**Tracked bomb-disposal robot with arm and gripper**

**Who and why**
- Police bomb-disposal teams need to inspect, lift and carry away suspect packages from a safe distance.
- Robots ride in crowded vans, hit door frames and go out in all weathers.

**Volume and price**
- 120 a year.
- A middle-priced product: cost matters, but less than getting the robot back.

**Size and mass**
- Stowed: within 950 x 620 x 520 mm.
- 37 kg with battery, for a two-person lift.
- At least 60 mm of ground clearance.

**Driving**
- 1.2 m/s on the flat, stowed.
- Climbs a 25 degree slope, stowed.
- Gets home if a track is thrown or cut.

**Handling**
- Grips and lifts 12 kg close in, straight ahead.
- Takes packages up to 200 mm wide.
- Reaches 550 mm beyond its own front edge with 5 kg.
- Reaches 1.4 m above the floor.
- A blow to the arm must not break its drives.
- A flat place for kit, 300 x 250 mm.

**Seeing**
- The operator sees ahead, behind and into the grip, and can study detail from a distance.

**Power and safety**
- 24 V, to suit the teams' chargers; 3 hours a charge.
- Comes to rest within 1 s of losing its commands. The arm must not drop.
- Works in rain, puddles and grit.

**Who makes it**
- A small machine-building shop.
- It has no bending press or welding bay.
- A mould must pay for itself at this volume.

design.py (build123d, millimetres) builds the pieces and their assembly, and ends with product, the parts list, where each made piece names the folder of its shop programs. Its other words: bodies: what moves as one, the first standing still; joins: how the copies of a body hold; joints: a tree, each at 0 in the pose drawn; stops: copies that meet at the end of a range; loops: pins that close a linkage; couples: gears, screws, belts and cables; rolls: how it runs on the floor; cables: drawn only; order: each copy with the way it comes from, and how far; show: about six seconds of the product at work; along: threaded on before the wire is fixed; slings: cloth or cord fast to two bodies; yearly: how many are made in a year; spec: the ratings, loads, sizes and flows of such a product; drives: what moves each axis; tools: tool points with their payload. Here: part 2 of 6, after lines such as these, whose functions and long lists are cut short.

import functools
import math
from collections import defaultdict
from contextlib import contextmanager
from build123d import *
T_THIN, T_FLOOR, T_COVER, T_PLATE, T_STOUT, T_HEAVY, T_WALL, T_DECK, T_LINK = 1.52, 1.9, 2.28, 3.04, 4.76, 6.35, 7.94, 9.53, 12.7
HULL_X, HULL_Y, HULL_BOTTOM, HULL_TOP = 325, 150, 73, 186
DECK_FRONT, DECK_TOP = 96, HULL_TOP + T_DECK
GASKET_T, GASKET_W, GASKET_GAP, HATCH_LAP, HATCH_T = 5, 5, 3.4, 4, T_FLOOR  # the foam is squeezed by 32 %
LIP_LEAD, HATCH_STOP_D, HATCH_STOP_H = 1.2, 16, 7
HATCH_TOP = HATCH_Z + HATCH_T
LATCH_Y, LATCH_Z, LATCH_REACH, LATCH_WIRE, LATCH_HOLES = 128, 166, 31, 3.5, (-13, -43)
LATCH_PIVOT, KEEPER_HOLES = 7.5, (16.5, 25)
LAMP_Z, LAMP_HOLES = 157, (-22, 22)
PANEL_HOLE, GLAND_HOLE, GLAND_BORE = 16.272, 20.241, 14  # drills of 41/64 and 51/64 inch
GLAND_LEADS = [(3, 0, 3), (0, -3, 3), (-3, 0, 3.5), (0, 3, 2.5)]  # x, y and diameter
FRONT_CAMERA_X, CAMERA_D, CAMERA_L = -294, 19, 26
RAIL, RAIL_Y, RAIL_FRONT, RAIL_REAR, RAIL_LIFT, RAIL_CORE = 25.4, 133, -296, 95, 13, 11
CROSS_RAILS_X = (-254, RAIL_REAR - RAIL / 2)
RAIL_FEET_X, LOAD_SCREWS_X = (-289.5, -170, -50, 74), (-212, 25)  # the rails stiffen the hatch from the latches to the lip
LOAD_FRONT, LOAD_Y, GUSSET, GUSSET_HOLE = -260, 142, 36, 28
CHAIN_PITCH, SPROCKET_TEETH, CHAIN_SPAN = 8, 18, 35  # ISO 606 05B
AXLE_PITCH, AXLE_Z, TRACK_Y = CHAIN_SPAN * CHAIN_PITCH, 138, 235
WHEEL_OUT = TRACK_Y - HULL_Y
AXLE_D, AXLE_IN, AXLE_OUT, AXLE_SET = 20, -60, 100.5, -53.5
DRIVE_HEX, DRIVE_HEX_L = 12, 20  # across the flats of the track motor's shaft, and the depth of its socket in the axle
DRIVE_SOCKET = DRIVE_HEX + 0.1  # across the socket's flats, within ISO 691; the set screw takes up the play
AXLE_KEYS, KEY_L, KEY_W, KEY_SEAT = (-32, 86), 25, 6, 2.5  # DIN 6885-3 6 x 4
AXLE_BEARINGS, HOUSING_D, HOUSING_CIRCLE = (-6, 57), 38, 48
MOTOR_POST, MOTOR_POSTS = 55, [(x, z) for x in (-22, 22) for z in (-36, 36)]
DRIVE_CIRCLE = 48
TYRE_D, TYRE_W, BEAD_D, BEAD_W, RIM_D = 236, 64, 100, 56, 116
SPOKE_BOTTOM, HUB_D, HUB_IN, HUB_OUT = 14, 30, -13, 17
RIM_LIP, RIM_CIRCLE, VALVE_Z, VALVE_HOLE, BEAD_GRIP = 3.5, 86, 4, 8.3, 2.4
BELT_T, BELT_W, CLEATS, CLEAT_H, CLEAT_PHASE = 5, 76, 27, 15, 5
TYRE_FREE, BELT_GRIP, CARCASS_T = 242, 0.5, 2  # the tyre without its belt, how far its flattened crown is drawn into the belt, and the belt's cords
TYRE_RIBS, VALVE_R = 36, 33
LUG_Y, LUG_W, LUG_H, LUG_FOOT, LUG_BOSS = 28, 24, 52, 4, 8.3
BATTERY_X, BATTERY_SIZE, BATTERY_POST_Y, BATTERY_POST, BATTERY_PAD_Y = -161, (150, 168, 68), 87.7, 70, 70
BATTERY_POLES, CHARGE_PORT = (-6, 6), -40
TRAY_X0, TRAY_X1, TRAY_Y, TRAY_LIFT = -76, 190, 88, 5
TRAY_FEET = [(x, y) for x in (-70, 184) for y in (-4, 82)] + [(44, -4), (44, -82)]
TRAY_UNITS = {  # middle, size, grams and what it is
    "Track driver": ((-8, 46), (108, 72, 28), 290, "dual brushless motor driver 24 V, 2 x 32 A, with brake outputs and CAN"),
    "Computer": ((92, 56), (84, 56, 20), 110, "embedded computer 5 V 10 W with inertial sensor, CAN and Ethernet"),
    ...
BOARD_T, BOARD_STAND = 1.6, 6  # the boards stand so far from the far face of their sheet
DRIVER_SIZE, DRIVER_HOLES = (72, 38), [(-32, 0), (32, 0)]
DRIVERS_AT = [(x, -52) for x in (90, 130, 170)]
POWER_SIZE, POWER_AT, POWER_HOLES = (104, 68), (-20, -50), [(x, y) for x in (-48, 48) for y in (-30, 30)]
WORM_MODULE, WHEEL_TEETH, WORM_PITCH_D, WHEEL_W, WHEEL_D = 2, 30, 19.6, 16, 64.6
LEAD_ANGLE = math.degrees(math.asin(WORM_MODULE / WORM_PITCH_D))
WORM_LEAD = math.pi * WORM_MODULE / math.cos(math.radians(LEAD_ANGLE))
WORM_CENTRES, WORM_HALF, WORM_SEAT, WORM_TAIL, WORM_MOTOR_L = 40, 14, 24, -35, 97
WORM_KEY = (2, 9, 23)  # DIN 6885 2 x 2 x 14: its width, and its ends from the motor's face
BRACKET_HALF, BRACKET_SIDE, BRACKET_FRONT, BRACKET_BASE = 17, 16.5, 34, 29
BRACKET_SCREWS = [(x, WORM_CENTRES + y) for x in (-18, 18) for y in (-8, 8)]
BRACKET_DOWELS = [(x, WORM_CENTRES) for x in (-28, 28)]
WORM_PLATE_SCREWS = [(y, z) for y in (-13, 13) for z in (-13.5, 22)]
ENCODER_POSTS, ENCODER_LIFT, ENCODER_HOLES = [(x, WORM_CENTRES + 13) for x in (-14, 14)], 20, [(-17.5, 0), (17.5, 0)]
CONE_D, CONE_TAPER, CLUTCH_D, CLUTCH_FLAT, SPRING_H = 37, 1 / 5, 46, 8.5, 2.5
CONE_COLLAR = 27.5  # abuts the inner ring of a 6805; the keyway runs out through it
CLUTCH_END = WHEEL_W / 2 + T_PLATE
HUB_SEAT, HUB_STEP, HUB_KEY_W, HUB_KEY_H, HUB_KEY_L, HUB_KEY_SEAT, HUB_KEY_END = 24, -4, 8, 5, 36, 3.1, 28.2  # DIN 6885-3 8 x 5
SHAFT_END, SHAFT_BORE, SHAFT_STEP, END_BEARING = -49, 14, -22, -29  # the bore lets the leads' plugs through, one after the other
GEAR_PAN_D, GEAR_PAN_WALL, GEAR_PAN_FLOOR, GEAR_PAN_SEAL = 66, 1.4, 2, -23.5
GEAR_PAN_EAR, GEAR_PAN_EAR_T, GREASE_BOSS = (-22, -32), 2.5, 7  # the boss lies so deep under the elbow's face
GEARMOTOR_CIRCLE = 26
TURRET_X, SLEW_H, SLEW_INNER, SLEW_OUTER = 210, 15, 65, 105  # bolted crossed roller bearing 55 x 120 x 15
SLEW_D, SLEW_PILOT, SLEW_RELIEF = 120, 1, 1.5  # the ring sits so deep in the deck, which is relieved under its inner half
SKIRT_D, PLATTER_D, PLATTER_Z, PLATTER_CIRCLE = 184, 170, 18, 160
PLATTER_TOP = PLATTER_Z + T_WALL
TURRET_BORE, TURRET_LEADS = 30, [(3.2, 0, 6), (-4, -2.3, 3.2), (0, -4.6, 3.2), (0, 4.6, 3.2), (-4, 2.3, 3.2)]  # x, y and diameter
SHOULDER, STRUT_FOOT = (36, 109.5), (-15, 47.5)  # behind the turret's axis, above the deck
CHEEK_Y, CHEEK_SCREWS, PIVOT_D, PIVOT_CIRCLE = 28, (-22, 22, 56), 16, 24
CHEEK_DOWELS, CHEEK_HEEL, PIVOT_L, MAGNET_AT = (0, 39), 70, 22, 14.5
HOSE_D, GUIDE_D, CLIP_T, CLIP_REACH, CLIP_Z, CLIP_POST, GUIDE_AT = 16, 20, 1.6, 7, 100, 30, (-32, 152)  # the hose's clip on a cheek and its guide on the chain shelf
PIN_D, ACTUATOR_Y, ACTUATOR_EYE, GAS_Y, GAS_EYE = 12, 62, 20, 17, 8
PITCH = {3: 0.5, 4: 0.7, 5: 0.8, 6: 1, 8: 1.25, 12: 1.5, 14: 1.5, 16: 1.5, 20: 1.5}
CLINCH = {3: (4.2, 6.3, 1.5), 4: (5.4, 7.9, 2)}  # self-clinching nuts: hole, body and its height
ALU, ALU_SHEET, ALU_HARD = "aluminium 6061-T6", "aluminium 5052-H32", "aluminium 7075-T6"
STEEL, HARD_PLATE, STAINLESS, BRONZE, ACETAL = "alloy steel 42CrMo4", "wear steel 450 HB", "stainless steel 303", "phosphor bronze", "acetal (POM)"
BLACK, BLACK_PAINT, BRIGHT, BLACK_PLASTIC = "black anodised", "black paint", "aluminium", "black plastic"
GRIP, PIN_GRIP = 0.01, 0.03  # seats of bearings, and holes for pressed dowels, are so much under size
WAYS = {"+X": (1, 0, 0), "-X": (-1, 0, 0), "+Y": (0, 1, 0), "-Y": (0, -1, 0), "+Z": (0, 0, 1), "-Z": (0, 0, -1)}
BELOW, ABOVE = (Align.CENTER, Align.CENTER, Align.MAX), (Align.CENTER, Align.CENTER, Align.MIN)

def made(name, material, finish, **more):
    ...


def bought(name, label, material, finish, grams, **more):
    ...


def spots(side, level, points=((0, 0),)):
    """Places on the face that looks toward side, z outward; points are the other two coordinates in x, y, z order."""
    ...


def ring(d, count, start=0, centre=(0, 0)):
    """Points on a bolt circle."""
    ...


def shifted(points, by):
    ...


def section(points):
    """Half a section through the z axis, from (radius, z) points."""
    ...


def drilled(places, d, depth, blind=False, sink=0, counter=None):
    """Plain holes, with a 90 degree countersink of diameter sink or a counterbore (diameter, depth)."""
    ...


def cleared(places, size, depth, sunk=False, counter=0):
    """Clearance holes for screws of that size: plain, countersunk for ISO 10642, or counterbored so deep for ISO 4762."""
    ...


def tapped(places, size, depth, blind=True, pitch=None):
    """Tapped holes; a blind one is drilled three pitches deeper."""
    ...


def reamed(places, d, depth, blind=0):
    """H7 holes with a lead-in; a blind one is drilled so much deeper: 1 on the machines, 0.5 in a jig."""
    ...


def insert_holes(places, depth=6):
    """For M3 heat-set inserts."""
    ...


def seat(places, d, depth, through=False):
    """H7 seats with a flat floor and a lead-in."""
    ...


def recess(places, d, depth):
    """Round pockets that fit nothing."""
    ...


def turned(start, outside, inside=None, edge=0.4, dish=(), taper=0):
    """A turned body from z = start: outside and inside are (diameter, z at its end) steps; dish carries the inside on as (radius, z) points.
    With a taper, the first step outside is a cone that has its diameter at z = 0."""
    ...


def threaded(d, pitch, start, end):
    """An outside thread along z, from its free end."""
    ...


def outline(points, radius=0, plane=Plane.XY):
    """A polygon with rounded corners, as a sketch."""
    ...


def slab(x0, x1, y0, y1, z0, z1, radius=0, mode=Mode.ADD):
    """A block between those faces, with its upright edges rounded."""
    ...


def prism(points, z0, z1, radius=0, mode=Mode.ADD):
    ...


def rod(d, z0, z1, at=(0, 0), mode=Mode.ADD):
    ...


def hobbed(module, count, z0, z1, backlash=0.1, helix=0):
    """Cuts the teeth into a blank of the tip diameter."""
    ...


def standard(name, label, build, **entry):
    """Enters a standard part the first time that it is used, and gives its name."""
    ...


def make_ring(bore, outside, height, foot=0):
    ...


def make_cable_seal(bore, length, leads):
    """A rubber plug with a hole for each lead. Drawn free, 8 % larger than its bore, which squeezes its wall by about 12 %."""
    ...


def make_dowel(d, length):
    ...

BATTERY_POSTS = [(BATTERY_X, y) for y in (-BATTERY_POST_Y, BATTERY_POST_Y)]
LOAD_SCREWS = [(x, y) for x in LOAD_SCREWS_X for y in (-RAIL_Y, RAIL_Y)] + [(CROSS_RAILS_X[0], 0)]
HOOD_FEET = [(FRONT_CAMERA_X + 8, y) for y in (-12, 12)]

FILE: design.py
@made("Hatch stop", ALU, BRIGHT)
def make_hatch_stop():
    """Four hang under the hatch, 1 inside the hull's sides, which the tracks' pull bows inward"""
    with BuildPart() as stop:
        turned(-HATCH_STOP_H, [(HATCH_STOP_D, 0)], edge=1)
        cleared(spots("-Z", -HATCH_STOP_H), 4, HATCH_STOP_H)
    return stop.part


@made("Hatch gasket", "foam", "black rubber")
def make_hatch_gasket():
    """Soft closed-cell EPDM, 20 kPa as squeezed. It asks 30 N of each latch, and keeps 25 % of squeeze where the hatch bows most"""
    front, rear, side = 1.5 - HULL_X, DECK_FRONT + HATCH_LAP, HULL_Y - 1.5
    with BuildPart() as gasket:
        slab(front, rear, -side, side, 0, GASKET_T, 3)
        slab(front + GASKET_W, rear - GASKET_W, GASKET_W - side, side - GASKET_W, 0, GASKET_T, 3, Mode.SUBTRACT)
    return gasket.part


def rail_section():
    """A 25.4 T-slot profile: slots of 6.5, a core with a 4.2 bore."""
    h = RAIL / 2
    with BuildSketch() as profile:
        RectangleRounded(RAIL, RAIL, 1.5)
        Circle(2.1, mode=Mode.SUBTRACT)
        with PolarLocations(0, 4):
            Polygon((h, -3.25), (h, 3.25), (h - 2.2, 3.25), (h - 2.2, 7.4), (h - 4, 7.4), (RAIL_CORE / 2, 4.4), (RAIL_CORE / 2, -4.4), (h - 4, -7.4), (h - 2.2, -7.4), (h - 2.2, -3.25), align=None, mode=Mode.SUBTRACT)
    return profile.sketch


GUSSET_X = CROSS_RAILS_X[0] - GUSSET_HOLE


@made("Side rail", "aluminium 6063-T6", BRIGHT)
def make_side_rail():
    """Along z; y is up."""
    with BuildPart() as rail:
        extrude(Pos(0, 0, RAIL_FRONT) * rail_section(), RAIL_REAR - RAIL_FRONT)
        tapped(spots("+Y", RAIL_CORE / 2, [(0, x) for x in (GUSSET_X, *RAIL_FEET_X, *LOAD_SCREWS_X)]), 4, RAIL_CORE, blind=False)
        cleared(spots("+X", RAIL_CORE / 2, [(0, x) for x in CROSS_RAILS_X]), 5, RAIL_CORE)
        for side in ("-X", "+X"):
            drilled(spots(side, RAIL / 2 * WAYS[side][0], [(0, x) for x in CROSS_RAILS_X]), 9, 2.2)
    return rail.part


@made("Cross rail", "aluminium 6063-T6", BRIGHT)
def make_cross_rail():
    half = RAIL_Y - RAIL / 2
    with BuildPart() as rail:
        extrude(rail_section(), half, both=True)
        tapped(spots("+Z", half) + spots("-Z", -half), 5, 14)
        tapped(spots("+Y", RAIL_CORE / 2), 4, RAIL_CORE, blind=False)
    return rail.part


@made("Gusset", ALU_SHEET, BRIGHT)
def make_gusset():
    """Lies in the front corner of the frame, screwed to the side rail."""
    with BuildPart() as gusset:
        prism([(-6, -7), (LOAD_FRONT - GUSSET_X, -7), (LOAD_FRONT - GUSSET_X, GUSSET), (14, GUSSET), (-6, 10)], 0, T_THIN, 2)
        cleared(spots("+Z", T_THIN), 4, T_THIN)
    return gusset.part


@made("Load plate", ALU_SHEET, BLACK)
def make_load_plate():
    with BuildPart() as plate:
        slab(LOAD_FRONT, RAIL_REAR, -LOAD_Y, LOAD_Y, 0, T_THIN, 2)
        cleared(spots("+Z", T_THIN, LOAD_SCREWS), 4, T_THIN)
    return plate.part


@made("Front camera hood", "PA12", BLACK_PLASTIC)
def make_front_camera_hood():
    with BuildPart() as hood:
        extrude(outline([(-18, 0), (18, 0), (18, 52), (-8, 52), (-18, 44)], 2, Plane.XZ), 17, both=True)
        drilled(spots("-X", -18, [(0, 30)]), CAMERA_D + 0.5, CAMERA_L)
        rod(7, 0, 30, (12, 0), Mode.SUBTRACT)
        slab(6, 14, -3.5, 3.5, 19, 33.5, mode=Mode.SUBTRACT)  # opens the camera's bore into the lead's way
        insert_holes(spots("-Y", -17, [(-4, 30)]), 8)
        drilled(spots("-Z", 0, shifted(HOOD_FEET, (-FRONT_CAMERA_X, 0))), 2.3, 10)
    return hood.part


@bought("Bullet camera", "bullet camera 19 mm, colour with infrared, 12 V 1 W, IP67", "aluminium", "black paint", 22)
def make_bullet_camera():
    with BuildPart() as camera:
        turned(-CAMERA_L, [(CAMERA_D, 0)], [(0, -2), (14, 0)])
        with Locations((0, 0, -7)):
            Sphere(6.5)
    return camera.part


@bought("Lamp bar", "LED lamp bar 12 V 3 x 1 W, IP67", "aluminium", BLACK_PAINT, 45)
def make_lamp_bar():
    with BuildPart() as bar:
        slab(-31, 31, -10, 10, 0, 14, 3)
        recess(spots("+Z", 14, [(x, 0) for x in (-21, 0, 21)]), 11, 2)
        tapped(spots("-Z", 0, [(x, 0) for x in LAMP_HOLES]), 3, 7)
    return bar.part


@bought("Lamp lens", "LED lamp bar 12 V 3 x 1 W, IP67", "PC", "white plastic", 1)
def make_lamp_lens():
    with BuildPart() as lens:
        turned(0, [(11, 2.5)], edge=0.8)
    return lens.part


LATCH = "toggle latch 90 x 30, wire bail, stainless steel, 1000 N"


@bought("Latch base", LATCH, "stainless steel", "stainless steel", 16)
def make_latch_base():
    """Drawn shut: the back on z = 0, the lever's pivot above x = 0, the bail toward +x."""
    with BuildPart() as base:
        slab(-50, 6, -8, 8, 0, 4, 2)
        extrude(outline([(-6, 4), (6, 4), (4, 14), (-4, 14)], 0, Plane.XZ), 8, both=True)
        tapped(spots("-Z", 0, [(x, 0) for x in LATCH_HOLES]), 4, 4, blind=False)
        drilled(spots("+Y", 8, [(0, 10)]), 3.1, 16)
    return base.part


@bought("Latch lever", LATCH, "stainless steel", "stainless steel", 29)
def make_latch_lever():
    """With its rivet and its bail."""
    with BuildPart() as lever:
        extrude(outline([(5, 6), (5, 16), (-44, 14), (-57, 19), (-58, 17.5), (-44, 11), (-14, 4.5), (-2, 4.5)], 0, Plane.XZ), 9.5, both=True)
        extrude(outline([(6, 0), (6, 14.1), (-8, 14.1), (-44, 12.4), (-48, 0)], 0, Plane.XZ), 8, both=True, mode=Mode.SUBTRACT)
        with Locations(Location((0, 0, 10), (90, 0, 0))):
            Cylinder(1.5, 20)
        with BuildLine():
            wire = FilletPolyline(*[(x, y, LATCH_PIVOT) for x, y in ((-9, -8.5), (-9, -13), (LATCH_REACH, -13), (LATCH_REACH, 13), (-9, 13), (-9, 8.5))], radius=2.5)
        with BuildSketch(Plane(wire @ 0, z_dir=wire % 0)):
            Circle(LATCH_WIRE / 2)
        sweep(path=wire)
    return lever.part


@bought("Latch keeper", "corner catch plate for toggle latch 90, stainless steel", "stainless steel", "stainless steel", 9)
def make_latch_keeper():
    """From the hatch's front edge: the tongue reaches under the bail and turns up."""
    under = LATCH_Z + LATCH_REACH - LATCH_WIRE / 2 - HATCH_TOP
    with BuildPart() as keeper:
        prism([(0, -11), (28.5, -7), (28.5, 7), (0, 11)], 0, 1.5)
        extrude(outline([(3, 1.5), (-2, under), (-9.6, under), (-10.5, under + 2), (-12, under + 2), (-11, under - 2), (-3, under - 2), (0, 0), (3, 0)], 0, Plane.XZ), 8, both=True)
        cleared(spots("+Z", 1.5, [(x, 0) for x in KEEPER_HOLES]), 4, 1.5)
    return keeper.part


def make_panel_part(thread_d, behind, head):
    """A switch or socket with a threaded barrel: the panel's face at z = 0, head as (diameter, z) steps."""
    with BuildPart() as part:
        turned(-behind, [(thread_d, 0), *head])
        threaded(thread_d, 1, -behind, 0)
    return part.part


def make_panel_nut(d, pitch):
    with BuildPart() as nut:
        rod(d + 5, 0, 3)
        tapped(spots("+Z", 3), d, 3, blind=False, pitch=pitch)
    return nut.part


def panel_nut(d, pitch=1):
    return standard(f"Panel nut M{d}x{pitch}", f"round panel nut M{d}x{pitch}", lambda: make_panel_nut(d, pitch), material="brass", finish="nickel", grams=3)


standard("Stop button", "emergency stop 16 mm, 30 mm mushroom, twist release, 2 NC, short body, IP65", lambda: make_panel_part(16, 20, [(20, 8), (14, 12), (30, 21)]), material="PA6", finish="red plastic", grams=25)
standard("Main switch", "rotary main switch 16 mm, 24 V 10 A, IP65", lambda: make_panel_part(16, 20, [(21, 4), (15, 18)]), material="stainless steel", finish="stainless steel", grams=35)
standard("Panel socket", "sealed Ethernet socket M12, D-coded, 4 poles, with cap", lambda: make_panel_part(12, 12, [(17, 3), (14, 12)]), material="brass", finish="nickel", grams=14)
standard("Charging socket", "sealed bayonet socket 16 mm, 3 poles, 10 A, with cap", lambda: make_panel_part(16, 12, [(21, 3), (18, 14)]), material="PA6", finish=BLACK_PLASTIC, grams=10)
standard("Vent plug", "pressure-compensating vent plug M12 x 1, IP67", lambda: make_panel_part(12, 7, [(17, 8)]), material="stainless steel", finish="stainless steel", grams=8)
standard("Gland insert", "split four-hole sealing insert for a cable gland M20", lambda: make_cable_seal(GLAND_BORE, 10, GLAND_LEADS), material="rubber NBR", finish="black rubber", grams=1)


@bought("Cable gland", "cable gland M20 x 1.5, nylon, IP68", "PA6", BLACK_PLASTIC, 11)
def make_cable_gland():
    with BuildPart() as gland:
        turned(-8, [(20, 0), (25, 4), (19, 6), (24, 20)], [(GLAND_BORE, 20)])
        threaded(20, PITCH[20], -8, 0)
    return gland.part


@bought("Towing eye", "eye bolt DIN 580 M8", "steel", "zinc steel", 55)
def make_towing_eye():
    with BuildPart() as eye:
        turned(-13, [(8, 0), (20, 6)])
        threaded(8, PITCH[8], -13, 0)
        with Locations(Location((0, 0, 18), (90, 0, 0))):
            Torus(14, 4)
    return eye.part


# ---------------------------------------------------------------- running gear: z runs out from the hull's side

@made("Axle housing", ALU, BLACK)
def make_axle_housing():
    inner, outer = AXLE_BEARINGS
    with BuildPart() as housing:
        turned(inner, [(HOUSING_D - 0.03, 0), (HOUSING_CIRCLE + 9, 4), (HOUSING_D, outer + 12)], [(32 - GRIP, inner + 7), (29, outer), (32 - GRIP, outer + 12)])
        cleared(spots("+Z", 4, ring(HOUSING_CIRCLE, 4, 45)), 4, 4)
    return housing.part


@made("Axle", ALU_HARD, BLACK)
def make_axle():
    """The track motor's hexagon drives in its inner end: 45 MPa on the flats at 20 N m, 110 at 50"""
    inner, outer = AXLE_BEARINGS
    with BuildPart() as axle:
        turned(AXLE_IN, [(AXLE_D, inner - 1.3), (19, inner), (AXLE_D, outer + 7), (23.6, outer + 8), (25, WHEEL_OUT + HUB_IN), (AXLE_D - 0.02, AXLE_OUT)])
        reamed(spots("-Z", AXLE_IN), DRIVE_SOCKET, DRIVE_HEX_L + 4, blind=1)
        with BuildSketch(Plane.XY.offset(AXLE_IN)):
            RegularPolygon(DRIVE_SOCKET / 2, 6, major_radius=False, rotation=30)
        extrude(amount=DRIVE_HEX_L, mode=Mode.SUBTRACT)
        tapped(spots("+Z", AXLE_OUT), 8, 17)
        for middle in AXLE_KEYS:
            with BuildSketch(Plane.YZ.offset(AXLE_D / 2 - KEY_SEAT)):
                with Locations((0, middle)):
                    SlotOverall(KEY_L, KEY_W, rotation=90)
            extrude(amount=3, mode=Mode.SUBTRACT)
        tapped(spots("-X", -AXLE_D / 2, [(0, AXLE_SET)]), 4, (AXLE_D - DRIVE_HEX) / 2, blind=False)
    return axle.part


@bought("Key", f"parallel key DIN 6885-3 A 6 x 4 x {KEY_L}", "steel C45", "steel", 4.5)
def make_key():
    with BuildPart() as key:
        with BuildSketch(Plane.YZ):
            SlotOverall(KEY_L, KEY_W, rotation=90)
        extrude(amount=4)
    return key.part


SPROCKET_R = CHAIN_PITCH / 2 / math.sin(math.pi / SPROCKET_TEETH)
KEYWAY = AXLE_D / 2 + 1.7


@bought("Sprocket", f"sprocket 05B-1, {SPROCKET_TEETH} teeth, bore 20, keyway 6", "steel C45", "steel", 68)
def make_sprocket():
    """The teeth centred on z = 0, the hub toward -z, a gap on +x."""
    with BuildPart() as sprocket:
        with BuildSketch(Plane.XY.offset(-1.4)):
            Circle(SPROCKET_R + 1.5)
            with PolarLocations(SPROCKET_R, SPROCKET_TEETH):
                Circle(2.54, mode=Mode.SUBTRACT)
                Polygon((-1.1, -2.28), (2.4, -3.8), (2.4, 3.8), (-1.1, 2.28), align=None, mode=Mode.SUBTRACT)
        extrude(amount=2.8)
        rod(31, -13.4, -1.4)
        rod(AXLE_D, -14, 3, mode=Mode.SUBTRACT)
        slab(0, KEYWAY, -KEY_W / 2, KEY_W / 2, -14, 3, mode=Mode.SUBTRACT)
        tapped(spots("+X", 15.5, [(0, -8)]), 4, 15.5 - KEYWAY, blind=False)
    return sprocket.part


@bought("Roller chain", f"roller chain 05B-1, {2 * CHAIN_SPAN + SPROCKET_TEETH} links", "steel", "grey steel", 140)
def make_roller_chain():
    """The track wraps the motor's own wheel and takes about half of the torque there. That leaves the chain 430 N, and 1100 at the peak, of its 4400."""
    wrap = [(SPROCKET_R * math.cos(a), SPROCKET_R * math.sin(a)) for a in (2 * math.pi * k / SPROCKET_TEETH for k in range(-4, 5))]
    run = [((k + 0.5) * CHAIN_PITCH, way * SPROCKET_R) for k in range(CHAIN_SPAN) for way in (-1, 1)]
    with BuildPart() as chain:
        with BuildSketch(Plane.XY.offset(1.5), Plane.XY.offset(-3.1)):
            with Locations((AXLE_PITCH / 2, 0)):
                SlotCenterToCenter(AXLE_PITCH, 2 * SPROCKET_R + 7.1)
                SlotCenterToCenter(AXLE_PITCH, 2 * SPROCKET_R - 7.1, mode=Mode.SUBTRACT)
        extrude(amount=1.6)
        with Locations(*run, *[(-x, y) for x, y in wrap], *shifted(wrap, (AXLE_PITCH, 0))):
            Cylinder(2.5, 3)
    return chain.part


DRIVE = "brushless planetary gear motor 24 V 250 W, 28:1, 107 rpm, 20 N m, hexagon shaft 12, with spring brake and encoder"


@bought("Track motor case", DRIVE, "steel", "dark grey paint", 1500)
def make_track_motor_case():
    with BuildPart() as case:
        turned(-165, [(44, -154), (54, -126), (57, -54), (60, 0), (32, 3)], [(0, -8), (12.1, 3)])
        tapped(spots("+Z", 0, ring(DRIVE_CIRCLE, 4)), 5, 10)
    return case.part


MOTOR_FACE = -T_WALL - MOTOR_POST - T_HEAVY


@bought("Track motor shaft", DRIVE, "steel", "steel", 30)
def make_track_motor_shaft():
    with BuildPart() as shaft:
        turned(-7.9, [(DRIVE_HEX - 0.04, 28)])
        with BuildSketch(Plane.XY.offset(4)):
            RegularPolygon(DRIVE_HEX / 2 - 0.015, 6, major_radius=False, rotation=30)
        extrude(amount=23)
    return shaft.part


@made("Motor plate", ALU, BRIGHT)
def make_motor_plate():
    with BuildPart() as plate:
        slab(-30, 30, -43, 43, 0, T_HEAVY, 7)
        recess(spots("+Z", T_HEAVY), 32.2, T_HEAVY)
        cleared(spots("+Z", T_HEAVY, MOTOR_POSTS + ring(DRIVE_CIRCLE, 4)), 5, T_HEAVY)
    return plate.part


def make_standoff(size, flats, length):
    with BuildPart() as standoff:
        with BuildSketch():
            RegularPolygon(flats / 2, 6, major_radius=False)
        extrude(amount=length)
        tapped(spots("+Z", length) + spots("-Z", 0), size, 2.5 * size)
    return standoff.part


def standoff(size, flats, length):
    return standard(f"Standoff M{size}x{length}", f"hexagon standoff M{size} x {length}, female, aluminium", lambda: make_standoff(size, flats, length), material="aluminium", finish=BRIGHT, grams=round(flats ** 2 * length * 0.002))


def spoke_window():
    """One of three swept windows between hub and rim."""
    at = lambda r, a: (r * math.cos(math.radians(a)), r * math.sin(math.radians(a)))
    outer, inner = BEAD_D / 2 - 3.5, HUB_D / 2 + 2
    with BuildSketch() as window:
        with BuildLine():
            ThreePointArc(at(outer, -50), at(outer, 0), at(outer, 52))
            ThreePointArc(at(outer, 52), at(31, 38), at(inner, 8))
            ThreePointArc(at(inner, 8), at(inner, -20), at(inner, -52))
            ThreePointArc(at(inner, -52), at(31, -48), at(outer, -50))
        make_face()
        fillet(window.vertices(), 5.5)
    return window.sketch


RIM_SCREWS = ring(RIM_CIRCLE, 3, 61)


@made("Rim", ALU, BRIGHT)
def make_rim():
    """The outer half of a split rim for a 4-inch tyre; z = 0 is the wheel's middle."""
    bead = BEAD_W / 2
    with BuildPart() as rim:
        turned(HUB_IN, [(HUB_D, SPOKE_BOTTOM), (BEAD_D - 4.05, SPOKE_BOTTOM + 2), (BEAD_D, bead), (RIM_D, bead + 3)], [(AXLE_D, HUB_OUT), (HUB_D - 4, HUB_OUT + 3)], dish=[(BEAD_D / 2 - 3, bead + 2), (BEAD_D / 2 - 2, bead + 3)])
        for angle in (0, 120, 240):
            extrude(Pos(0, 0, SPOKE_BOTTOM) * Rot(0, 0, angle) * spoke_window(), bead, dir=(0, 0, 1), mode=Mode.SUBTRACT)
        slab(0, KEYWAY, -KEY_W / 2, KEY_W / 2, HUB_IN, HUB_OUT, mode=Mode.SUBTRACT)
        tapped(spots("-Z", SPOKE_BOTTOM, RIM_SCREWS), 5, 9.8)
    return rim.part


@made("Rim barrel", ALU, BLACK)
def make_rim_barrel():
    """The inner half: the tyre slides over it, and the outer half shuts the tyre in."""
    bead, lip = BEAD_W / 2, SPOKE_BOTTOM - RIM_LIP
    with BuildPart() as barrel:
        turned(-bead - 3, [(RIM_D, -bead), (BEAD_D, SPOKE_BOTTOM + 2)], [(BEAD_D - 4, lip), (RIM_CIRCLE - 10, SPOKE_BOTTOM), (BEAD_D - 4, SPOKE_BOTTOM + 2)])
        cleared(spots("+Z", SPOKE_BOTTOM, RIM_SCREWS), 5, RIM_LIP)
        drilled(spots("+X", BEAD_D / 2, [(0, VALVE_Z)]), VALVE_HOLE, 4)
    return barrel.part


def tyre_section(wall):
    """The tyre's oval, so far under its skin, with the crown pressed flat."""
    half = (TYRE_FREE - BEAD_D) / 4
    with BuildSketch() as oval:
        with Locations((BEAD_D / 2 + half, 0)):
            Ellipse(half - wall, TYRE_W / 2 - wall)
        Rectangle(TYRE_D + 2 * (BELT_GRIP - wall), 2 * TYRE_W, mode=Mode.INTERSECT)
    return oval.sketch


@bought("Tyre", f"pneumatic tyre with inner tube, {TYRE_FREE} x {TYRE_W}, for a 4-inch rim, to 3 bar", "rubber", "#26272a rubber", 480)
def make_tyre():
    """The tyres are the track's take-up. Free, they are 19 mm too large for the belt's loop, of which its stretch takes 4. The belt goes on
    with the tyres let down, and they are blown up until it pulls 300 N: 1.1 bar, or 1.8 with tyres 2 under size and a belt 3 over.
    Wet, a friction of 0.3 then passes 260 N at each end wheel, against the 170 N of a track's drive."""
    crown, half = TYRE_D / 2 + BELT_GRIP, (TYRE_FREE - BEAD_D) / 4
    with BuildPart() as tyre:
        with BuildSketch(Plane.XZ):
            add(tyre_section(0))
            with Locations(((BEAD_D - BEAD_GRIP) / 2 + 10, 0)):
                Rectangle(20, BEAD_W)
            add(tyre_section(3.5), mode=Mode.SUBTRACT)
            with Locations(*[(BEAD_D / 2 + half + half * math.cos(a), way * TYRE_W / 2 * math.sin(a)) for a in (0.45, 0.65, 0.85, 1.5) for way in (-1, 1)]):
                Circle(1.1, mode=Mode.SUBTRACT)  # tread grooves
        revolve(axis=Axis.Z)
        for way in (-1, 1):  # the shoulders are ribbed
            with Locations((0, 0, way * 28.2)), PolarLocations(crown - 16.4, TYRE_RIBS), Locations(Rot(0, way * 28, 0)):
                Box(13, 3, 2.4, mode=Mode.SUBTRACT)
    return tyre.part


@bought("Tyre valve", "bent valve TR87 of the inner tube, 90 degrees, with a rubber foot and a brass cap", "rubber EPDM", "brass", 9)
def make_tyre_valve():
    """Comes on the tyre's inner tube and looks out through a window of the rim."""
    bend = BEAD_D / 2 - VALVE_R
    with BuildPart() as valve:
        turned(1.3, [(VALVE_HOLE + 0.3, 8)], edge=0.2)
        with BuildLine() as stem:
            FilletPolyline((0, 0, 8), (0, 0, bend), (14, 0, bend), radius=5)
        with BuildSketch(Plane.XY.offset(8)):
            Circle(3)
        sweep(path=stem.wire())
        with Locations(Location((14, 0, bend), (0, 90, 0))):
            Cylinder(4, 9, align=ABOVE)
    return valve.part


@bought("Hub washer", "heavy washer DIN 6340 M8, 23 x 4", "stainless steel", "stainless steel", 11)
def make_hub_washer():
    return make_ring(8.4, 23, 4)


BELT_R = TYRE_D / 2 + BELT_T
BELT_LENGTH = 4 * AXLE_PITCH + 2 * math.pi * BELT_R


def on_belt(pitches):
    """A place on the belt's outer face, so many cleat pitches from the top of the front wheel: z outward, y across."""
    s, run, wrap = (CLEAT_PHASE + pitches * BELT_LENGTH / CLEATS) % BELT_LENGTH, 2 * AXLE_PITCH, math.pi * BELT_R
    half, s = divmod(s, run + wrap)
    return Rot(0, 180 * half, 0) * Pos(min(s, run) - AXLE_PITCH, 0, 0) * Rot(0, math.degrees(max(s - run, 0) / BELT_R), 0) * Pos(0, 0, BELT_R)


LUG_PLACES = [on_belt(k) * Rot(0, 0, turn) * Pos(0, LUG_Y, 0) for k in range(CLEATS) for turn in (0, 180)]


def belt_band(inside, outside):
    with BuildSketch(Plane.XZ) as band:
        SlotCenterToCenter(2 * AXLE_PITCH, outside)
        SlotCenterToCenter(2 * AXLE_PITCH, inside, mode=Mode.SUBTRACT)
    return band.sketch


@bought("Track carcass", f"endless flat belt {BELT_W} x {CARCASS_T}, two plies of polyester cord in rubber, 20 N/mm at 1 % stretch", "rubber NR", "#26272a rubber", 340)
def make_track_carcass():
    """Is pulled over the mould's core, and the tread is cured onto it. The peak pull of 400 N stretches it by 0.3 %"""
    with BuildPart() as carcass:
        extrude(belt_band(TYRE_D, TYRE_D + 2 * CARCASS_T), BELT_W / 2, both=True)
        drilled(LUG_PLACES, 4, BELT_T + 0.1)
    return carcass.part


@made("Track belt", "rubber NR", "#26272a rubber")
def make_track_belt():
    """The tread with its cleats, moulded over the carcass."""
    with BuildPart() as cleat:
        with BuildSketch(Plane.XY.offset(-2)):
            Rectangle(34, BELT_W - 2)
        with BuildSketch(Plane.XY.offset(CLEAT_H)):
            Rectangle(13, 38)
        loft()
    with BuildPart() as belt:
        extrude(belt_band(TYRE_D + 2 * CARCASS_T, 2 * BELT_R), BELT_W / 2, both=True)
        add([cleat.part.moved(on_belt(k + 0.5)) for k in range(CLEATS)])
        drilled(LUG_PLACES, 4, BELT_T + 0.1)
    return belt.part


@made("Guide lug", "PA6", BLACK_PLASTIC)
def make_guide_lug():
    """Screwed to the belt's inner face at the origin; its leg stands along z beside the tyre. Parted at the top of the foot."""
    inner, outer, draft = TYRE_W / 2 + 1 - LUG_Y, TYRE_W / 2 + 5 - LUG_Y, math.tan(math.radians(0.75))
    low, high = LUG_FOOT * draft, (LUG_H - LUG_FOOT) * draft
    with BuildPart() as lug:
        with BuildSketch(Plane.YZ):
            with BuildLine():
                Polyline((outer, LUG_FOOT), (outer - high, LUG_H), (inner + high, LUG_H), (inner, LUG_FOOT), (-8, LUG_FOOT), (low - 8, 0), (outer - 3, 0))
                RadiusArc((outer - 3, 0), (outer, LUG_FOOT), -5.5)
            make_face()
        extrude(amount=LUG_W / 2, both=True)
        with BuildSketch(Plane.XZ) as face:
            Polygon((low - LUG_W / 2, 0), (LUG_W / 2 - low, 0), (LUG_W / 2, LUG_FOOT), (LUG_W / 2 - high, LUG_H), (high - LUG_W / 2, LUG_H), (-LUG_W / 2, LUG_FOOT), align=None)
            fillet(face.vertices().group_by(Axis.Y)[-1], 9)
        extrude(amount=outer + 2, both=True, mode=Mode.INTERSECT)
        with Locations((0, 0, LUG_FOOT)):  # the screw bites on two diameters
            Cone(4.2, 4, LUG_BOSS - LUG_FOOT, align=ABOVE)
        for x in (-7, 0, 7):  # the corner is ribbed
            slab(x - 1.2, x + 1.2, outer - 3.5, outer + 1, 0, 3, mode=Mode.SUBTRACT)
        rod(3.2, 0, LUG_BOSS, mode=Mode.SUBTRACT)
    return lug.part


@bought("Track screw", "thread-forming screw for plastics 4 x 13 with a flat wafer head of 14", "stainless steel", "stainless steel", 2.3)
def make_track_screw():
    with BuildPart() as part:
        revolve(section([(0, -13), (1.6, -13), (2, -12.4), (2, 0), (7, 0), (7, 0.5), (4, 1.4), (1.8, 1.4), (1.8, 0.2), (0, 0.2)]), Axis.Z)
        threaded(4, -1.8, -13, 0)
    return part.part

# ---------------------------------------------------------------- supply and electronics

@bought("Battery", "lithium-ion battery 24 V 15 Ah, 60 A, 100 A for 10 s, with protection board, thermistor, XT90 plug and fused charging port", "ABS", "blue plastic", 2250)
def make_battery():
    length, width, height = BATTERY_SIZE
    with BuildPart() as battery:
        slab(-length / 2, length / 2, -width / 2, width / 2, 0, height, 6)
        slab(length / 2 - 26, length / 2 - 6, CHARGE_PORT - 6, BATTERY_POLES[1] + 6, height, height + 10, 2)
    return battery.part


@made("Battery clamp", ALU_SHEET, BRIGHT)
def make_battery_clamp():
    with BuildPart() as clamp:
        slab(-16, 16, -BATTERY_POST_Y - 7, BATTERY_POST_Y + 7, 0, T_PLATE, 6)
        cleared(spots("+Z", T_PLATE, shifted(BATTERY_POSTS, (-BATTERY_X, 0))), 4, T_PLATE)
    return clamp.part


@bought("Battery pad", "self-adhesive foam pad 30 x 20 x 3", "foam", "black rubber", 0.3)
def make_battery_pad():
    """Drawn free; the clamp squeezes it to 2."""
    with BuildPart() as pad:
        slab(-15, 15, -10, 10, -3, 0)
    return pad.part


def unit_holes(name):
    length, width, _ = TRAY_UNITS[name][1]
    return [(way * (length / 2 - 5), way * (width / 2 - 5)) for way in (-1, 1)]


def make_tray_unit(name):
    length, width, height = TRAY_UNITS[name][1]
    with BuildPart() as unit:
        slab(-length / 2, length / 2, -width / 2, width / 2, 0, height - 5, 2)
        slab(-length / 2 + 4, length / 2 - 4, -width / 2 + 2, -width / 2 + 11, height - 5, height)  # terminals
        for y in range(int(-width / 2 + 16), int(width / 2 - 2), 6):  # fins
            slab(-length / 2 + 2, length / 2 - 2, y, y + 2, height - 5, height)
        tapped(spots("-Z", 0, unit_holes(name)), 3, 6)
    return unit.part


for unit_name, (_, _, unit_grams, unit_label) in TRAY_UNITS.items():
    standard(unit_name, unit_label, functools.partial(make_tray_unit, unit_name), material="aluminium", finish="grey paint", grams=unit_grams)
DRIVER_PLACES = [Pos(*at) * Rot(0, 0, 90) for at in DRIVERS_AT]
BOARD_SCREWS = [tuple((at * Pos(*p)).position)[:2] for at in DRIVER_PLACES for p in DRIVER_HOLES] + shifted(POWER_HOLES, POWER_AT)
UNIT_SCREWS = [p for name, (at, *_) in TRAY_UNITS.items() for p in shifted(unit_holes(name), at)]


@made("Tray", ALU_SHEET, BRIGHT)
def make_tray():
    with BuildPart() as tray:
        slab(TRAY_X0, TRAY_X1, -TRAY_Y, TRAY_Y, 0, T_THIN, 4)
        with BuildSketch():  # windows under the boards
            with Locations(POWER_AT):
                RectangleRounded(POWER_SIZE[0] - 20, POWER_SIZE[1] - 14, 5)
            with Locations(*DRIVER_PLACES):
                RectangleRounded(DRIVER_SIZE[0] - 22, DRIVER_SIZE[1] - 8, 5)
        extrude(amount=T_THIN, mode=Mode.SUBTRACT)
        cleared(spots("+Z", T_THIN, UNIT_SCREWS), 3, T_THIN)
        drilled(spots("+Z", T_THIN, TRAY_FEET + BOARD_SCREWS), CLINCH[3][0], T_THIN)
    return tray.part


def bare_board(size, points):
    slab(-size[0] / 2, size[0] / 2, -size[1] / 2, size[1] / 2, 0, BOARD_T)
    drilled(spots("+Z", BOARD_T, points), 3.2, BOARD_T)


@made("Joint driver", "FR4", "green plastic")
def make_joint_driver():
    with BuildPart() as board:
        bare_board(DRIVER_SIZE, DRIVER_HOLES)
    return board.part


@made("Power board", "FR4", "green plastic")
def make_power_board():
    with BuildPart() as board:
        bare_board(POWER_SIZE, POWER_HOLES)
    return board.part


# ---------------------------------------------------------------- worm drive of turret and elbow
# The wheel's middle is the origin and z its axis; the worm lies along x at y = WORM_CENTRES, its motor toward -x.

@bought("Worm", "worm shaft module 2, one start, for centres of 40, case-hardened and ground, ends machined", "hardened steel", "ground steel", 85)
def make_worm():
    tip, root, slope = WORM_PITCH_D / 2 + WORM_MODULE, WORM_PITCH_D / 2 - 1.25 * WORM_MODULE, math.tan(math.radians(20))
    gap = lambda r: WORM_LEAD / 4 + 0.04 + (r - WORM_PITCH_D / 2) * slope
    groove = Solid.sweep(section([(root, -gap(root)), (tip + 0.2, -gap(tip + 0.2)), (tip + 0.2, gap(tip + 0.2)), (root, gap(root))]), Edge.make_helix(WORM_LEAD, WORM_LEAD, WORM_PITCH_D / 2), is_frenet=True)
    end = WORM_TAIL + 1.5
    with BuildPart() as worm:
        turned(end, [(12 + GRIP, -WORM_SEAT), (14.4, -WORM_HALF), (2 * tip, WORM_HALF), (14.4, WORM_SEAT), (12 + GRIP, WORM_SEAT + 7.5)])
        for turn in range(-3, 3):
            add(groove.moved(Pos(0, 0, (turn + 0.25) * WORM_LEAD)), mode=Mode.SUBTRACT)
        reamed(spots("-Z", end), 8, 18.5, blind=1)
        slab(0, 5, -WORM_KEY[0] / 2, WORM_KEY[0] / 2, end, end + 18, mode=Mode.SUBTRACT)
    return worm.part


@bought("Worm wheel", "throated worm wheel module 2, 30 teeth, for centres of 40, aluminium bronze, 75 N m at 90 rpm, bored to a taper of 1:5", "bronze", "bronze", 205)
def make_worm_wheel():
    """At 58 N m its flanks bear 450 MPa of the 660 that this bronze allows, and its teeth 36 of 128 in shear (DIN 3996)."""
    half, flare = WHEEL_W / 2, WHEEL_W / 4 * CONE_TAPER
    with BuildPart() as wheel:
        revolve(section([(CONE_D / 2 - flare, -half), (WHEEL_D / 2 - 1, -half), (WHEEL_D / 2, 1 - half), (WHEEL_D / 2, half - 1), (WHEEL_D / 2 - 1, half), (CONE_D / 2 + flare, half)]), Axis.Z)
        hobbed(WORM_MODULE, WHEEL_TEETH, -half, half, 0.15, LEAD_ANGLE)
    return wheel.part


@made("Worm bracket", ALU, BRIGHT)
def make_worm_bracket():
    """The two bearings stand face to face and slide in their bore; the spacer behind them is faced to take up their play."""
    with BuildPart() as bracket:
        slab(WORM_TAIL, BRACKET_FRONT, WORM_CENTRES - BRACKET_SIDE, WORM_CENTRES + BRACKET_SIDE, -BRACKET_HALF, BRACKET_BASE)
        fillet(bracket.edges().filter_by(Axis.Z).group_by(Axis.X)[-1], 2)
        seat(spots("-X", WORM_TAIL, [(WORM_CENTRES, 0)]), 28, WORM_SEAT + 8 - WORM_TAIL)
        recess(spots("+X", BRACKET_FRONT, [(WORM_CENTRES, 0)]), 24, 2)
        rod(WHEEL_D + 2, -BRACKET_HALF, 14.5, mode=Mode.SUBTRACT)
        tapped(spots("+Z", BRACKET_BASE, BRACKET_SCREWS), 5, 10.5)
        reamed(spots("+Z", BRACKET_BASE, BRACKET_DOWELS), 4 - PIN_GRIP, 6, blind=1)
        tapped(spots("-X", WORM_TAIL, shifted(WORM_PLATE_SCREWS, (WORM_CENTRES, 0))), 3, 7)
        tapped(spots("-Z", -BRACKET_HALF, ENCODER_POSTS), 3, 6)
    return bracket.part


@made("Worm spacer", ALU, BRIGHT)
def make_worm_spacer():
    with BuildPart() as part:
        turned(WORM_TAIL, [(27.92, -WORM_SEAT - 8)], [(23.5, -WORM_SEAT - 8)])
    return part.part


@made("Worm motor plate", ALU, BRIGHT)
def make_worm_motor_plate():
    with BuildPart() as plate:
        slab(-BRACKET_BASE, BRACKET_HALF, -BRACKET_SIDE, BRACKET_SIDE, 0, T_STOUT, 2)
        recess(spots("+Z", T_STOUT), 18.2, T_STOUT)
        cleared(spots("+Z", T_STOUT, ring(GEARMOTOR_CIRCLE, 4)), 3, T_STOUT, sunk=True)
        cleared(spots("+Z", T_STOUT, [(-z, y) for y, z in WORM_PLATE_SCREWS]), 3, T_STOUT)
    return plate.part


HUB_FOOT, HUB_KEY_FLOOR = 1 - WHEEL_W / 2, HUB_SEAT / 2 - HUB_KEY_SEAT
HUB_KEYWAY = HUB_KEY_FLOOR + HUB_KEY_H + 0.1


@made("Clutch cone", STEEL, "steel")
def make_clutch_cone():
    """A wet clutch, as worm gearboxes have: it runs in the gear pan's grease. The spring's 6500 N push the wheel up the taper, which holds
    97 N m at a friction of 0.08 and 145 at 0.12; the wheel's teeth shear at 206. The nut is set until it slips at 100 N m."""
    with BuildPart() as cone:
        turned(HUB_FOOT, [(CONE_D, WHEEL_W / 2), (33, BRACKET_BASE - 1), (CONE_COLLAR, BRACKET_BASE)], [(20.1, HUB_STEP), (HUB_SEAT, BRACKET_BASE)], taper=CONE_TAPER)
        slab(0, HUB_KEYWAY, -HUB_KEY_W / 2, HUB_KEY_W / 2, HUB_FOOT, BRACKET_BASE, mode=Mode.SUBTRACT)
    return cone.part


@bought("Clutch key", f"parallel key DIN 6885-3 A {HUB_KEY_W} x {HUB_KEY_H} x {HUB_KEY_L}", "steel C45", "steel", 11)
def make_clutch_key():
    with BuildPart() as key:
        with BuildSketch(Plane.YZ):
            SlotOverall(HUB_KEY_L, HUB_KEY_W, rotation=90)
        extrude(amount=HUB_KEY_H)
    return key.part


@made("Clutch plate", HARD_PLATE, "steel")
def make_clutch_plate():
    """Passes the spring's force to the wheel. Its flats only keep a slipping wheel from turning the nut; the key carries the torque."""
    with BuildPart() as plate:
        with BuildSketch(mode=Mode.PRIVATE) as hole:
            Circle(10.1)
            Rectangle(2 * CLUTCH_FLAT + 0.2, CLUTCH_D, mode=Mode.INTERSECT)
        rod(CLUTCH_D, 0, T_PLATE)
        extrude(hole.sketch, T_PLATE, mode=Mode.SUBTRACT)
    return plate.part


@bought("Disc spring", "Belleville washer for torque limiters, 40 x 20.4 x 2.25, 6500 N", "spring steel", "blackened steel", 16)
def make_disc_spring():
    """As fitted: 0.65 flatter than its free height of 3.15."""
    with BuildPart() as spring:
        revolve(section([(10.2, SPRING_H - 2.25), (18.5, 0), (20, 0), (20, 2.25), (12, SPRING_H), (10.2, SPRING_H)]), Axis.Z)
    return spring.part


@bought("Clutch nut", "slotted locknut DIN 981 KM4, M20 x 1, self-locking", "steel", "blackened steel", 19)
def make_clutch_nut():
    with BuildPart() as nut:
        rod(32, 0, 6)
        with PolarLocations(16, 4):
            Box(4, 4, 12, mode=Mode.SUBTRACT)
        tapped(spots("+Z", 6), 20, 6, blind=False, pitch=1)
    return nut.part


SHAFT_TIP = [(17, SHAFT_STEP), (19.98, HUB_STEP), (HUB_SEAT - 0.02, BRACKET_BASE + 0.2)]


def clutch_seat():
    """The clutch plate's flats, the nut's thread, and the keyway, which the key enters along one flat."""
    for way in (-1, 1):
        slab(*sorted((way * CLUTCH_FLAT, way * 11)), -11, 11, SHAFT_STEP, HUB_STEP, mode=Mode.SUBTRACT)
    with BuildSketch(Plane.YZ.offset(HUB_KEY_FLOOR)) as keyway:
        with Locations((0, HUB_KEY_END - HUB_KEY_L / 2 - 1)):
            SlotOverall(HUB_KEY_L + 2, HUB_KEY_W, rotation=90)
    extrude(keyway.sketch, HUB_KEY_H, mode=Mode.SUBTRACT)
    threaded(20, 1, SHAFT_STEP, -CLUTCH_END - 1)


GEAR_PAN_UNDER = -BRACKET_HALF - GEAR_PAN_FLOOR


@made("Gear pan", "PA12", BLACK_PLASTIC)
def make_gear_pan():
    """With the bracket, its sealed bearings and the wall that it stands on, it shuts wheel, worm and clutch in with their grease."""
    inner, outer, face = GEAR_PAN_D / 2, GEAR_PAN_D / 2 + GEAR_PAN_WALL, WORM_CENTRES - BRACKET_SIDE - 0.2
    with BuildPart() as pan:
        rod(2 * outer, GEAR_PAN_UNDER, BRACKET_BASE)
        slab(-29, 29, face - 1.5, face, GEAR_PAN_UNDER, BRACKET_BASE)
        rod(9, BRACKET_BASE - GEAR_PAN_EAR_T, BRACKET_BASE, GEAR_PAN_EAR)
        with Locations(GREASE_INLET):
            Cylinder(6, 14, align=BELOW)
        slab(-outer, outer, face, 2 * outer, -BRACKET_HALF, BRACKET_BASE, mode=Mode.SUBTRACT)
        rod(GEAR_PAN_D, -BRACKET_HALF, BRACKET_BASE, mode=Mode.SUBTRACT)
        prism([(x, y) for y, x in mirrored([(face - 1.5, 29), (32, 29), (WORM_CENTRES + BRACKET_SIDE, 19)])], GEAR_PAN_UNDER, -BRACKET_HALF)
        rod(WHEEL_D + 1.6, -BRACKET_HALF, 1.5 - BRACKET_HALF)  # a pilot in the bracket's opening
        rod(37, GEAR_PAN_SEAL - 4, GEAR_PAN_UNDER)
        recess(spots("+Z", 1.5 - BRACKET_HALF), 2 * inner - 3, 1.5)
        rod(34, GEAR_PAN_SEAL + 2, -BRACKET_HALF, mode=Mode.SUBTRACT)
        rod(24, GEAR_PAN_SEAL, -BRACKET_HALF, mode=Mode.SUBTRACT)
        seat(spots("-Z", GEAR_PAN_SEAL - 4), 28, 4)
        drilled([GREASE_INLET], 5.4, 14)  # the grease comes out at the wheel's teeth
        cleared(spots("-Z", GEAR_PAN_UNDER, ENCODER_POSTS), 3, GEAR_PAN_FLOOR)
        cleared(spots("+Z", BRACKET_BASE, [GEAR_PAN_EAR]), 3, GEAR_PAN_EAR_T)
    return pan.part


standard("Seal race", "hardened and ground sleeve 17 x 20 x 7 for a shaft seal", lambda: make_ring(17.04, 20, SHAFT_STEP - END_BEARING), material="hardened steel", finish="ground steel", grams=5)
ENCODER = "absolute magnetic encoder kit without bearing, hollow shaft 17 mm, 14 bit, SSI, 5 V"


@bought("Encoder case", ENCODER, "aluminium", "dark grey paint", 16)
def make_encoder_case():
    with BuildPart() as case:
        with BuildSketch():
            SlotOverall(42, 28)
            Circle(11.5, mode=Mode.SUBTRACT)
        extrude(amount=7)
        cleared(spots("+Z", 7, ENCODER_HOLES), 3, 7)
    return case.part


@bought("Encoder ring", ENCODER, "steel", "steel", 8)
def make_encoder_ring():
    return make_ring(17.04, 22, 7)


# ---------------------------------------------------------------- turret: z = 0 is the top of the rear deck

SLEW = "bolted crossed roller bearing 55 x 120 x 15, static 29.5 kN"
WHEEL_DROP, SLEW_TOP = T_DECK + BRACKET_BASE, SLEW_H - SLEW_PILOT
PLATTER_BOLTS = [p for p in ring(SLEW_INNER, 8) if abs(p[1]) < CHEEK_Y]
CHEEK_BOLTS, CHEEK_PINS = [[(x, way * (CHEEK_Y + T_DECK / 2)) for x in along for way in (-1, 1)] for along in (CHEEK_SCREWS, CHEEK_DOWELS)]


@bought("Slewing ring outer", SLEW, "bearing steel", "ground steel", 631)
def make_slewing_ring_outer():
    with BuildPart() as part:
        revolve(section([(42.75, 0), (SLEW_D / 2, 0), (SLEW_D / 2, SLEW_H), (42.75, SLEW_H), (42.75, 11.7), (47, 7.5), (42.75, 3.3)]), Axis.Z)
        drilled(spots("+Z", SLEW_H, ring(SLEW_OUTER, 8)), 5.5, SLEW_H, counter=(9.5, 5.4))
    return part.part


@bought("Slewing ring inner", SLEW, "bearing steel", "ground steel", 369)
def make_slewing_ring_inner():
    with BuildPart() as part:
        revolve(section([(27.5, 0), (42.25, 0), (42.25, 3.3), (42.5, 3.3), (46.7, 7.5), (42.5, 11.7), (42.25, 11.7), (42.25, SLEW_H), (27.5, SLEW_H)]), Axis.Z)
        tapped(spots("+Z", SLEW_H, ring(SLEW_INNER, 8)), 5, SLEW_H, blind=False)
    return part.part


@made("Turret shaft", ALU_HARD, BRIGHT)
def make_turret_shaft():  # about the worm wheel's middle
    top = WHEEL_DROP + PLATTER_Z
    with BuildPart() as shaft:
        turned(SHAFT_END, [*SHAFT_TIP, (40, top - 9), (54.97, WHEEL_DROP + SLEW_TOP), (78, top), (35.9, top + 3)], [(SHAFT_BORE, BRACKET_BASE + 5), (TURRET_BORE, top + 3)])
        clutch_seat()
        cleared(spots("+Z", top, PLATTER_BOLTS), 5, PLATTER_Z - SLEW_TOP)
    return shaft.part


standard("Turret cable seal", f"split five-hole cable sealing insert for a bore of {TURRET_BORE}", lambda: make_cable_seal(TURRET_BORE, 10, TURRET_LEADS), material="rubber EPDM", finish="black rubber", grams=8)


@made("Platter", ALU, BLACK)
def make_platter():
    with BuildPart() as platter:
        rod(PLATTER_D, 0, T_WALL)
        recess(spots("+Z", T_WALL), 36.1, T_WALL)
        cleared(spots("+Z", T_WALL, PLATTER_BOLTS), 5, T_WALL)
        cleared(spots("+Z", T_WALL, ring(PLATTER_CIRCLE, 8, 22.5)), 4, T_WALL)
        cleared(spots("-Z", 0, CHEEK_BOLTS), 6, T_WALL, sunk=True)
        reamed(spots("+Z", T_WALL, CHEEK_PINS), 4 - PIN_GRIP, T_WALL)
    return platter.part


@made("Turret skirt", ALU, BLACK)
def make_turret_skirt():
    with BuildPart() as skirt:
        turned(2, [(SKIRT_D, PLATTER_Z + 3)], [(SKIRT_D - 6, PLATTER_Z - 5), (PLATTER_CIRCLE - 9, PLATTER_Z), (PLATTER_D + 0.3, PLATTER_Z + 3)], edge=0.6)
        tapped(spots("+Z", PLATTER_Z, ring(PLATTER_CIRCLE, 8, 22.5)), 4, 5, blind=False)
    return skirt.part


CHEEK_BACK = Edge.make_line((CHEEK_HEEL, PLATTER_TOP), (SHOULDER[0] + 22, SHOULDER[1] + 20))
CLIP_SEAT = Plane(CHEEK_BACK @ ((CLIP_Z - PLATTER_TOP) / (SHOULDER[1] + 20 - PLATTER_TOP)) + (0, 0, T_DECK / 2), x_dir=(0, 0, 1), z_dir=(CHEEK_BACK % 0).rotate(Axis.Z, -90)).location


@made("Cheek", ALU, BLACK)
def make_cheek():
    (x, z), (fx, fz) = SHOULDER, STRUT_FOOT
    with BuildPart() as cheek:
        prism([(-32, PLATTER_TOP), (CHEEK_HEEL, PLATTER_TOP), (x + 22, z + 20), (x - 14, z + 24), (fx - 17, fz + 8)], 0, T_DECK, 3)
        tapped([CLIP_SEAT], 4, 10)
        prism([(4, 50), (50, 50), (44, 84), (22, 84)], 0, T_DECK, 6, Mode.SUBTRACT)
        reamed(spots("+Z", T_DECK, [SHOULDER]), PIVOT_D, T_DECK)
        reamed(spots("+Z", T_DECK, [STRUT_FOOT]), PIN_D, T_DECK)
        tapped(spots("+Z", T_DECK, ring(PIVOT_CIRCLE, 3, 90, SHOULDER)), 3, T_DECK, blind=False)
        tapped(spots("-Y", PLATTER_TOP, [(at, T_DECK / 2) for at in CHEEK_SCREWS]), 6, 10)
        reamed(spots("-Y", PLATTER_TOP, [(at, T_DECK / 2) for at in CHEEK_DOWELS]), 4, 7, blind=0.5)
    return cheek.part


@made("Shoulder pin", STAINLESS, "stainless steel")
def make_shoulder_pin():
    with BuildPart() as pin:
        turned(-PIVOT_L, [(PIVOT_D - 0.03, 0), (32, 3)], [(8, 3)])
        cleared(spots("+Z", 3, ring(PIVOT_CIRCLE, 3, 90)), 3, 3, sunk=True)
    return pin.part


SHOULDER_ENCODER = "absolute on-axis magnetic encoder kit 8 mm, 12 bit, SSI, 5 V, potted, IP68"
standard("Shoulder encoder", SHOULDER_ENCODER, lambda: make_dowel(7.95, 8), material="aluminium", finish=BRIGHT, grams=2)
standard("Shoulder encoder magnet", SHOULDER_ENCODER, lambda: make_dowel(4, 3), material="steel", finish="nickel", grams=0.3)


@made("Magnet holder", ALU, BRIGHT)
def make_magnet_holder():
    """Sits in the root block behind the right bush; the encoder reads its magnet from the bore of the shoulder pin"""
    with BuildPart() as holder:
        turned(-3, [(17.94, 0)], [(4.1, 0)], edge=0.3)
    return holder.part


def make_hose_clip(d):
    """Its tab lies on z = 0 with the screw at the origin; the hose runs along y."""
    with BuildPart() as clip:
        slab(-5, d / 2 + CLIP_REACH - 3, -6, 6, 0, CLIP_T)
        with Locations(clip_eye(d) * Rot(90, 0, 0)):
            Cylinder(d / 2 + CLIP_T, 12)
            Cylinder(d / 2, 12, mode=Mode.SUBTRACT)
        cleared(spots("+Z", CLIP_T), 4, CLIP_T)
    return clip.part


def clip_eye(d):
    return Pos(d / 2 + CLIP_REACH, 0, d / 2 + CLIP_T)


def hose_clip(d):
    return standard(f"Hose clip {d}", f"P-clip for a hose of {d}, black nylon, hole M4", lambda: make_hose_clip(d), material="PA6", finish=BLACK_PLASTIC, grams=2)


@bought("Shoulder bush", "flanged plain bush 16 x 18 x 12, flange 24, plastic", "PA6", "dark grey plastic", 1.5)
def make_shoulder_bush():
    with BuildPart() as bush:
        turned(-11, [(18.06, 0), (24, 1)], [(PIVOT_D + 0.03, 1)], edge=0.2)
    return bush.part


def clipped_pin(half):
    """A strut pin with a groove for a DIN 6799 clip at each end."""
    turned(-half - 4, [(PIN_D - 0.03, -half - 1.15), (9, -half), (PIN_D - 0.03, half), (9, half + 1.15), (PIN_D - 0.03, half + 4)])


LIFT_HALF, GAS_HALF = ACTUATOR_Y + ACTUATOR_EYE / 2 + 0.2, GAS_Y + GAS_EYE / 2 + 0.2


@made("Lift pin", STEEL, "zinc steel")
def make_lift_pin():
    with BuildPart() as pin:
        clipped_pin(LIFT_HALF)
    return pin.part


@made("Strut pin", STEEL, "zinc steel")
def make_strut_pin():
    with BuildPart() as pin:
        clipped_pin(GAS_HALF)
    return pin.part


def eye(d, bore, width):
    """An eye round the y axis."""
    with Locations(Rot(90, 0, 0)):
        Cylinder(d / 2, width)
        Cylinder(bore / 2, width, mode=Mode.SUBTRACT)


# Over the shoulder's range the actuators go from 232 to 335 between their pins, on a lever of 78 to 33, and the gas struts from 216 to 328.
ACTUATOR = "electric linear actuator 24 V 2.7 A, 1500 N, 11 mm/s, stroke 110, length 228, self-locking, Hall sensor and end switches, IP66"


@bought("Actuator housing", ACTUATOR, "aluminium", BLACK_PAINT, 560)
def make_actuator_housing():
    with BuildPart() as housing:
        with BuildSketch(Plane.XY.offset(12)):
            with Locations((16.5, 0)):
                SlotCenterToCenter(33, 36)
        extrude(amount=30)
        slab(-14, 14, -14, 14, 42, 192, 6)
        rod(30, 192, 198)
        rod(32, 42, 135, (33, 0))
        rod(20.1, 45, 198, mode=Mode.SUBTRACT)
        slab(-9, 9, -ACTUATOR_EYE / 2, ACTUATOR_EYE / 2, 6.5, 12)
        eye(20, PIN_D + 0.05, ACTUATOR_EYE)
    return housing.part


@bought("Actuator rod", ACTUATOR, "steel", BLACK_PAINT, 170)
def make_actuator_rod():
    with BuildPart() as part:
        rod(20, -178, -7)
        eye(22, PIN_D + 0.05, ACTUATOR_EYE)
    return part.part


def make_gas_body(d, length, shaft, pin, width):
    with BuildPart() as body:
        turned(pin / 2 + 1, [(width - 1, pin + 6), (d, length)], [(0, pin + 12), (shaft + 0.1, length)], edge=1)
        eye(pin + 7, pin + 0.1, width)
    return body.part


def make_gas_rod(length, shaft, pin, width):
    with BuildPart() as part:
        rod(shaft, -length, -pin / 2 - 1)
        eye(pin + 7, pin + 0.1, width)
    return part.part


ARM_STRUT, MAST_STRUT_NAME = "gas spring with eyes 8/18, stroke 125, length 335, 300 N", "gas spring with ball eyes 6/15, stroke 80, length 212, 100 N"
standard("Gas strut body", ARM_STRUT, lambda: make_gas_body(18, 190, 8, PIN_D, GAS_EYE), material="steel", finish=BLACK_PAINT, grams=105)
standard("Gas strut rod", ARM_STRUT, lambda: make_gas_rod(165, 7.9, PIN_D, GAS_EYE), material="steel", finish="chrome", grams=65)
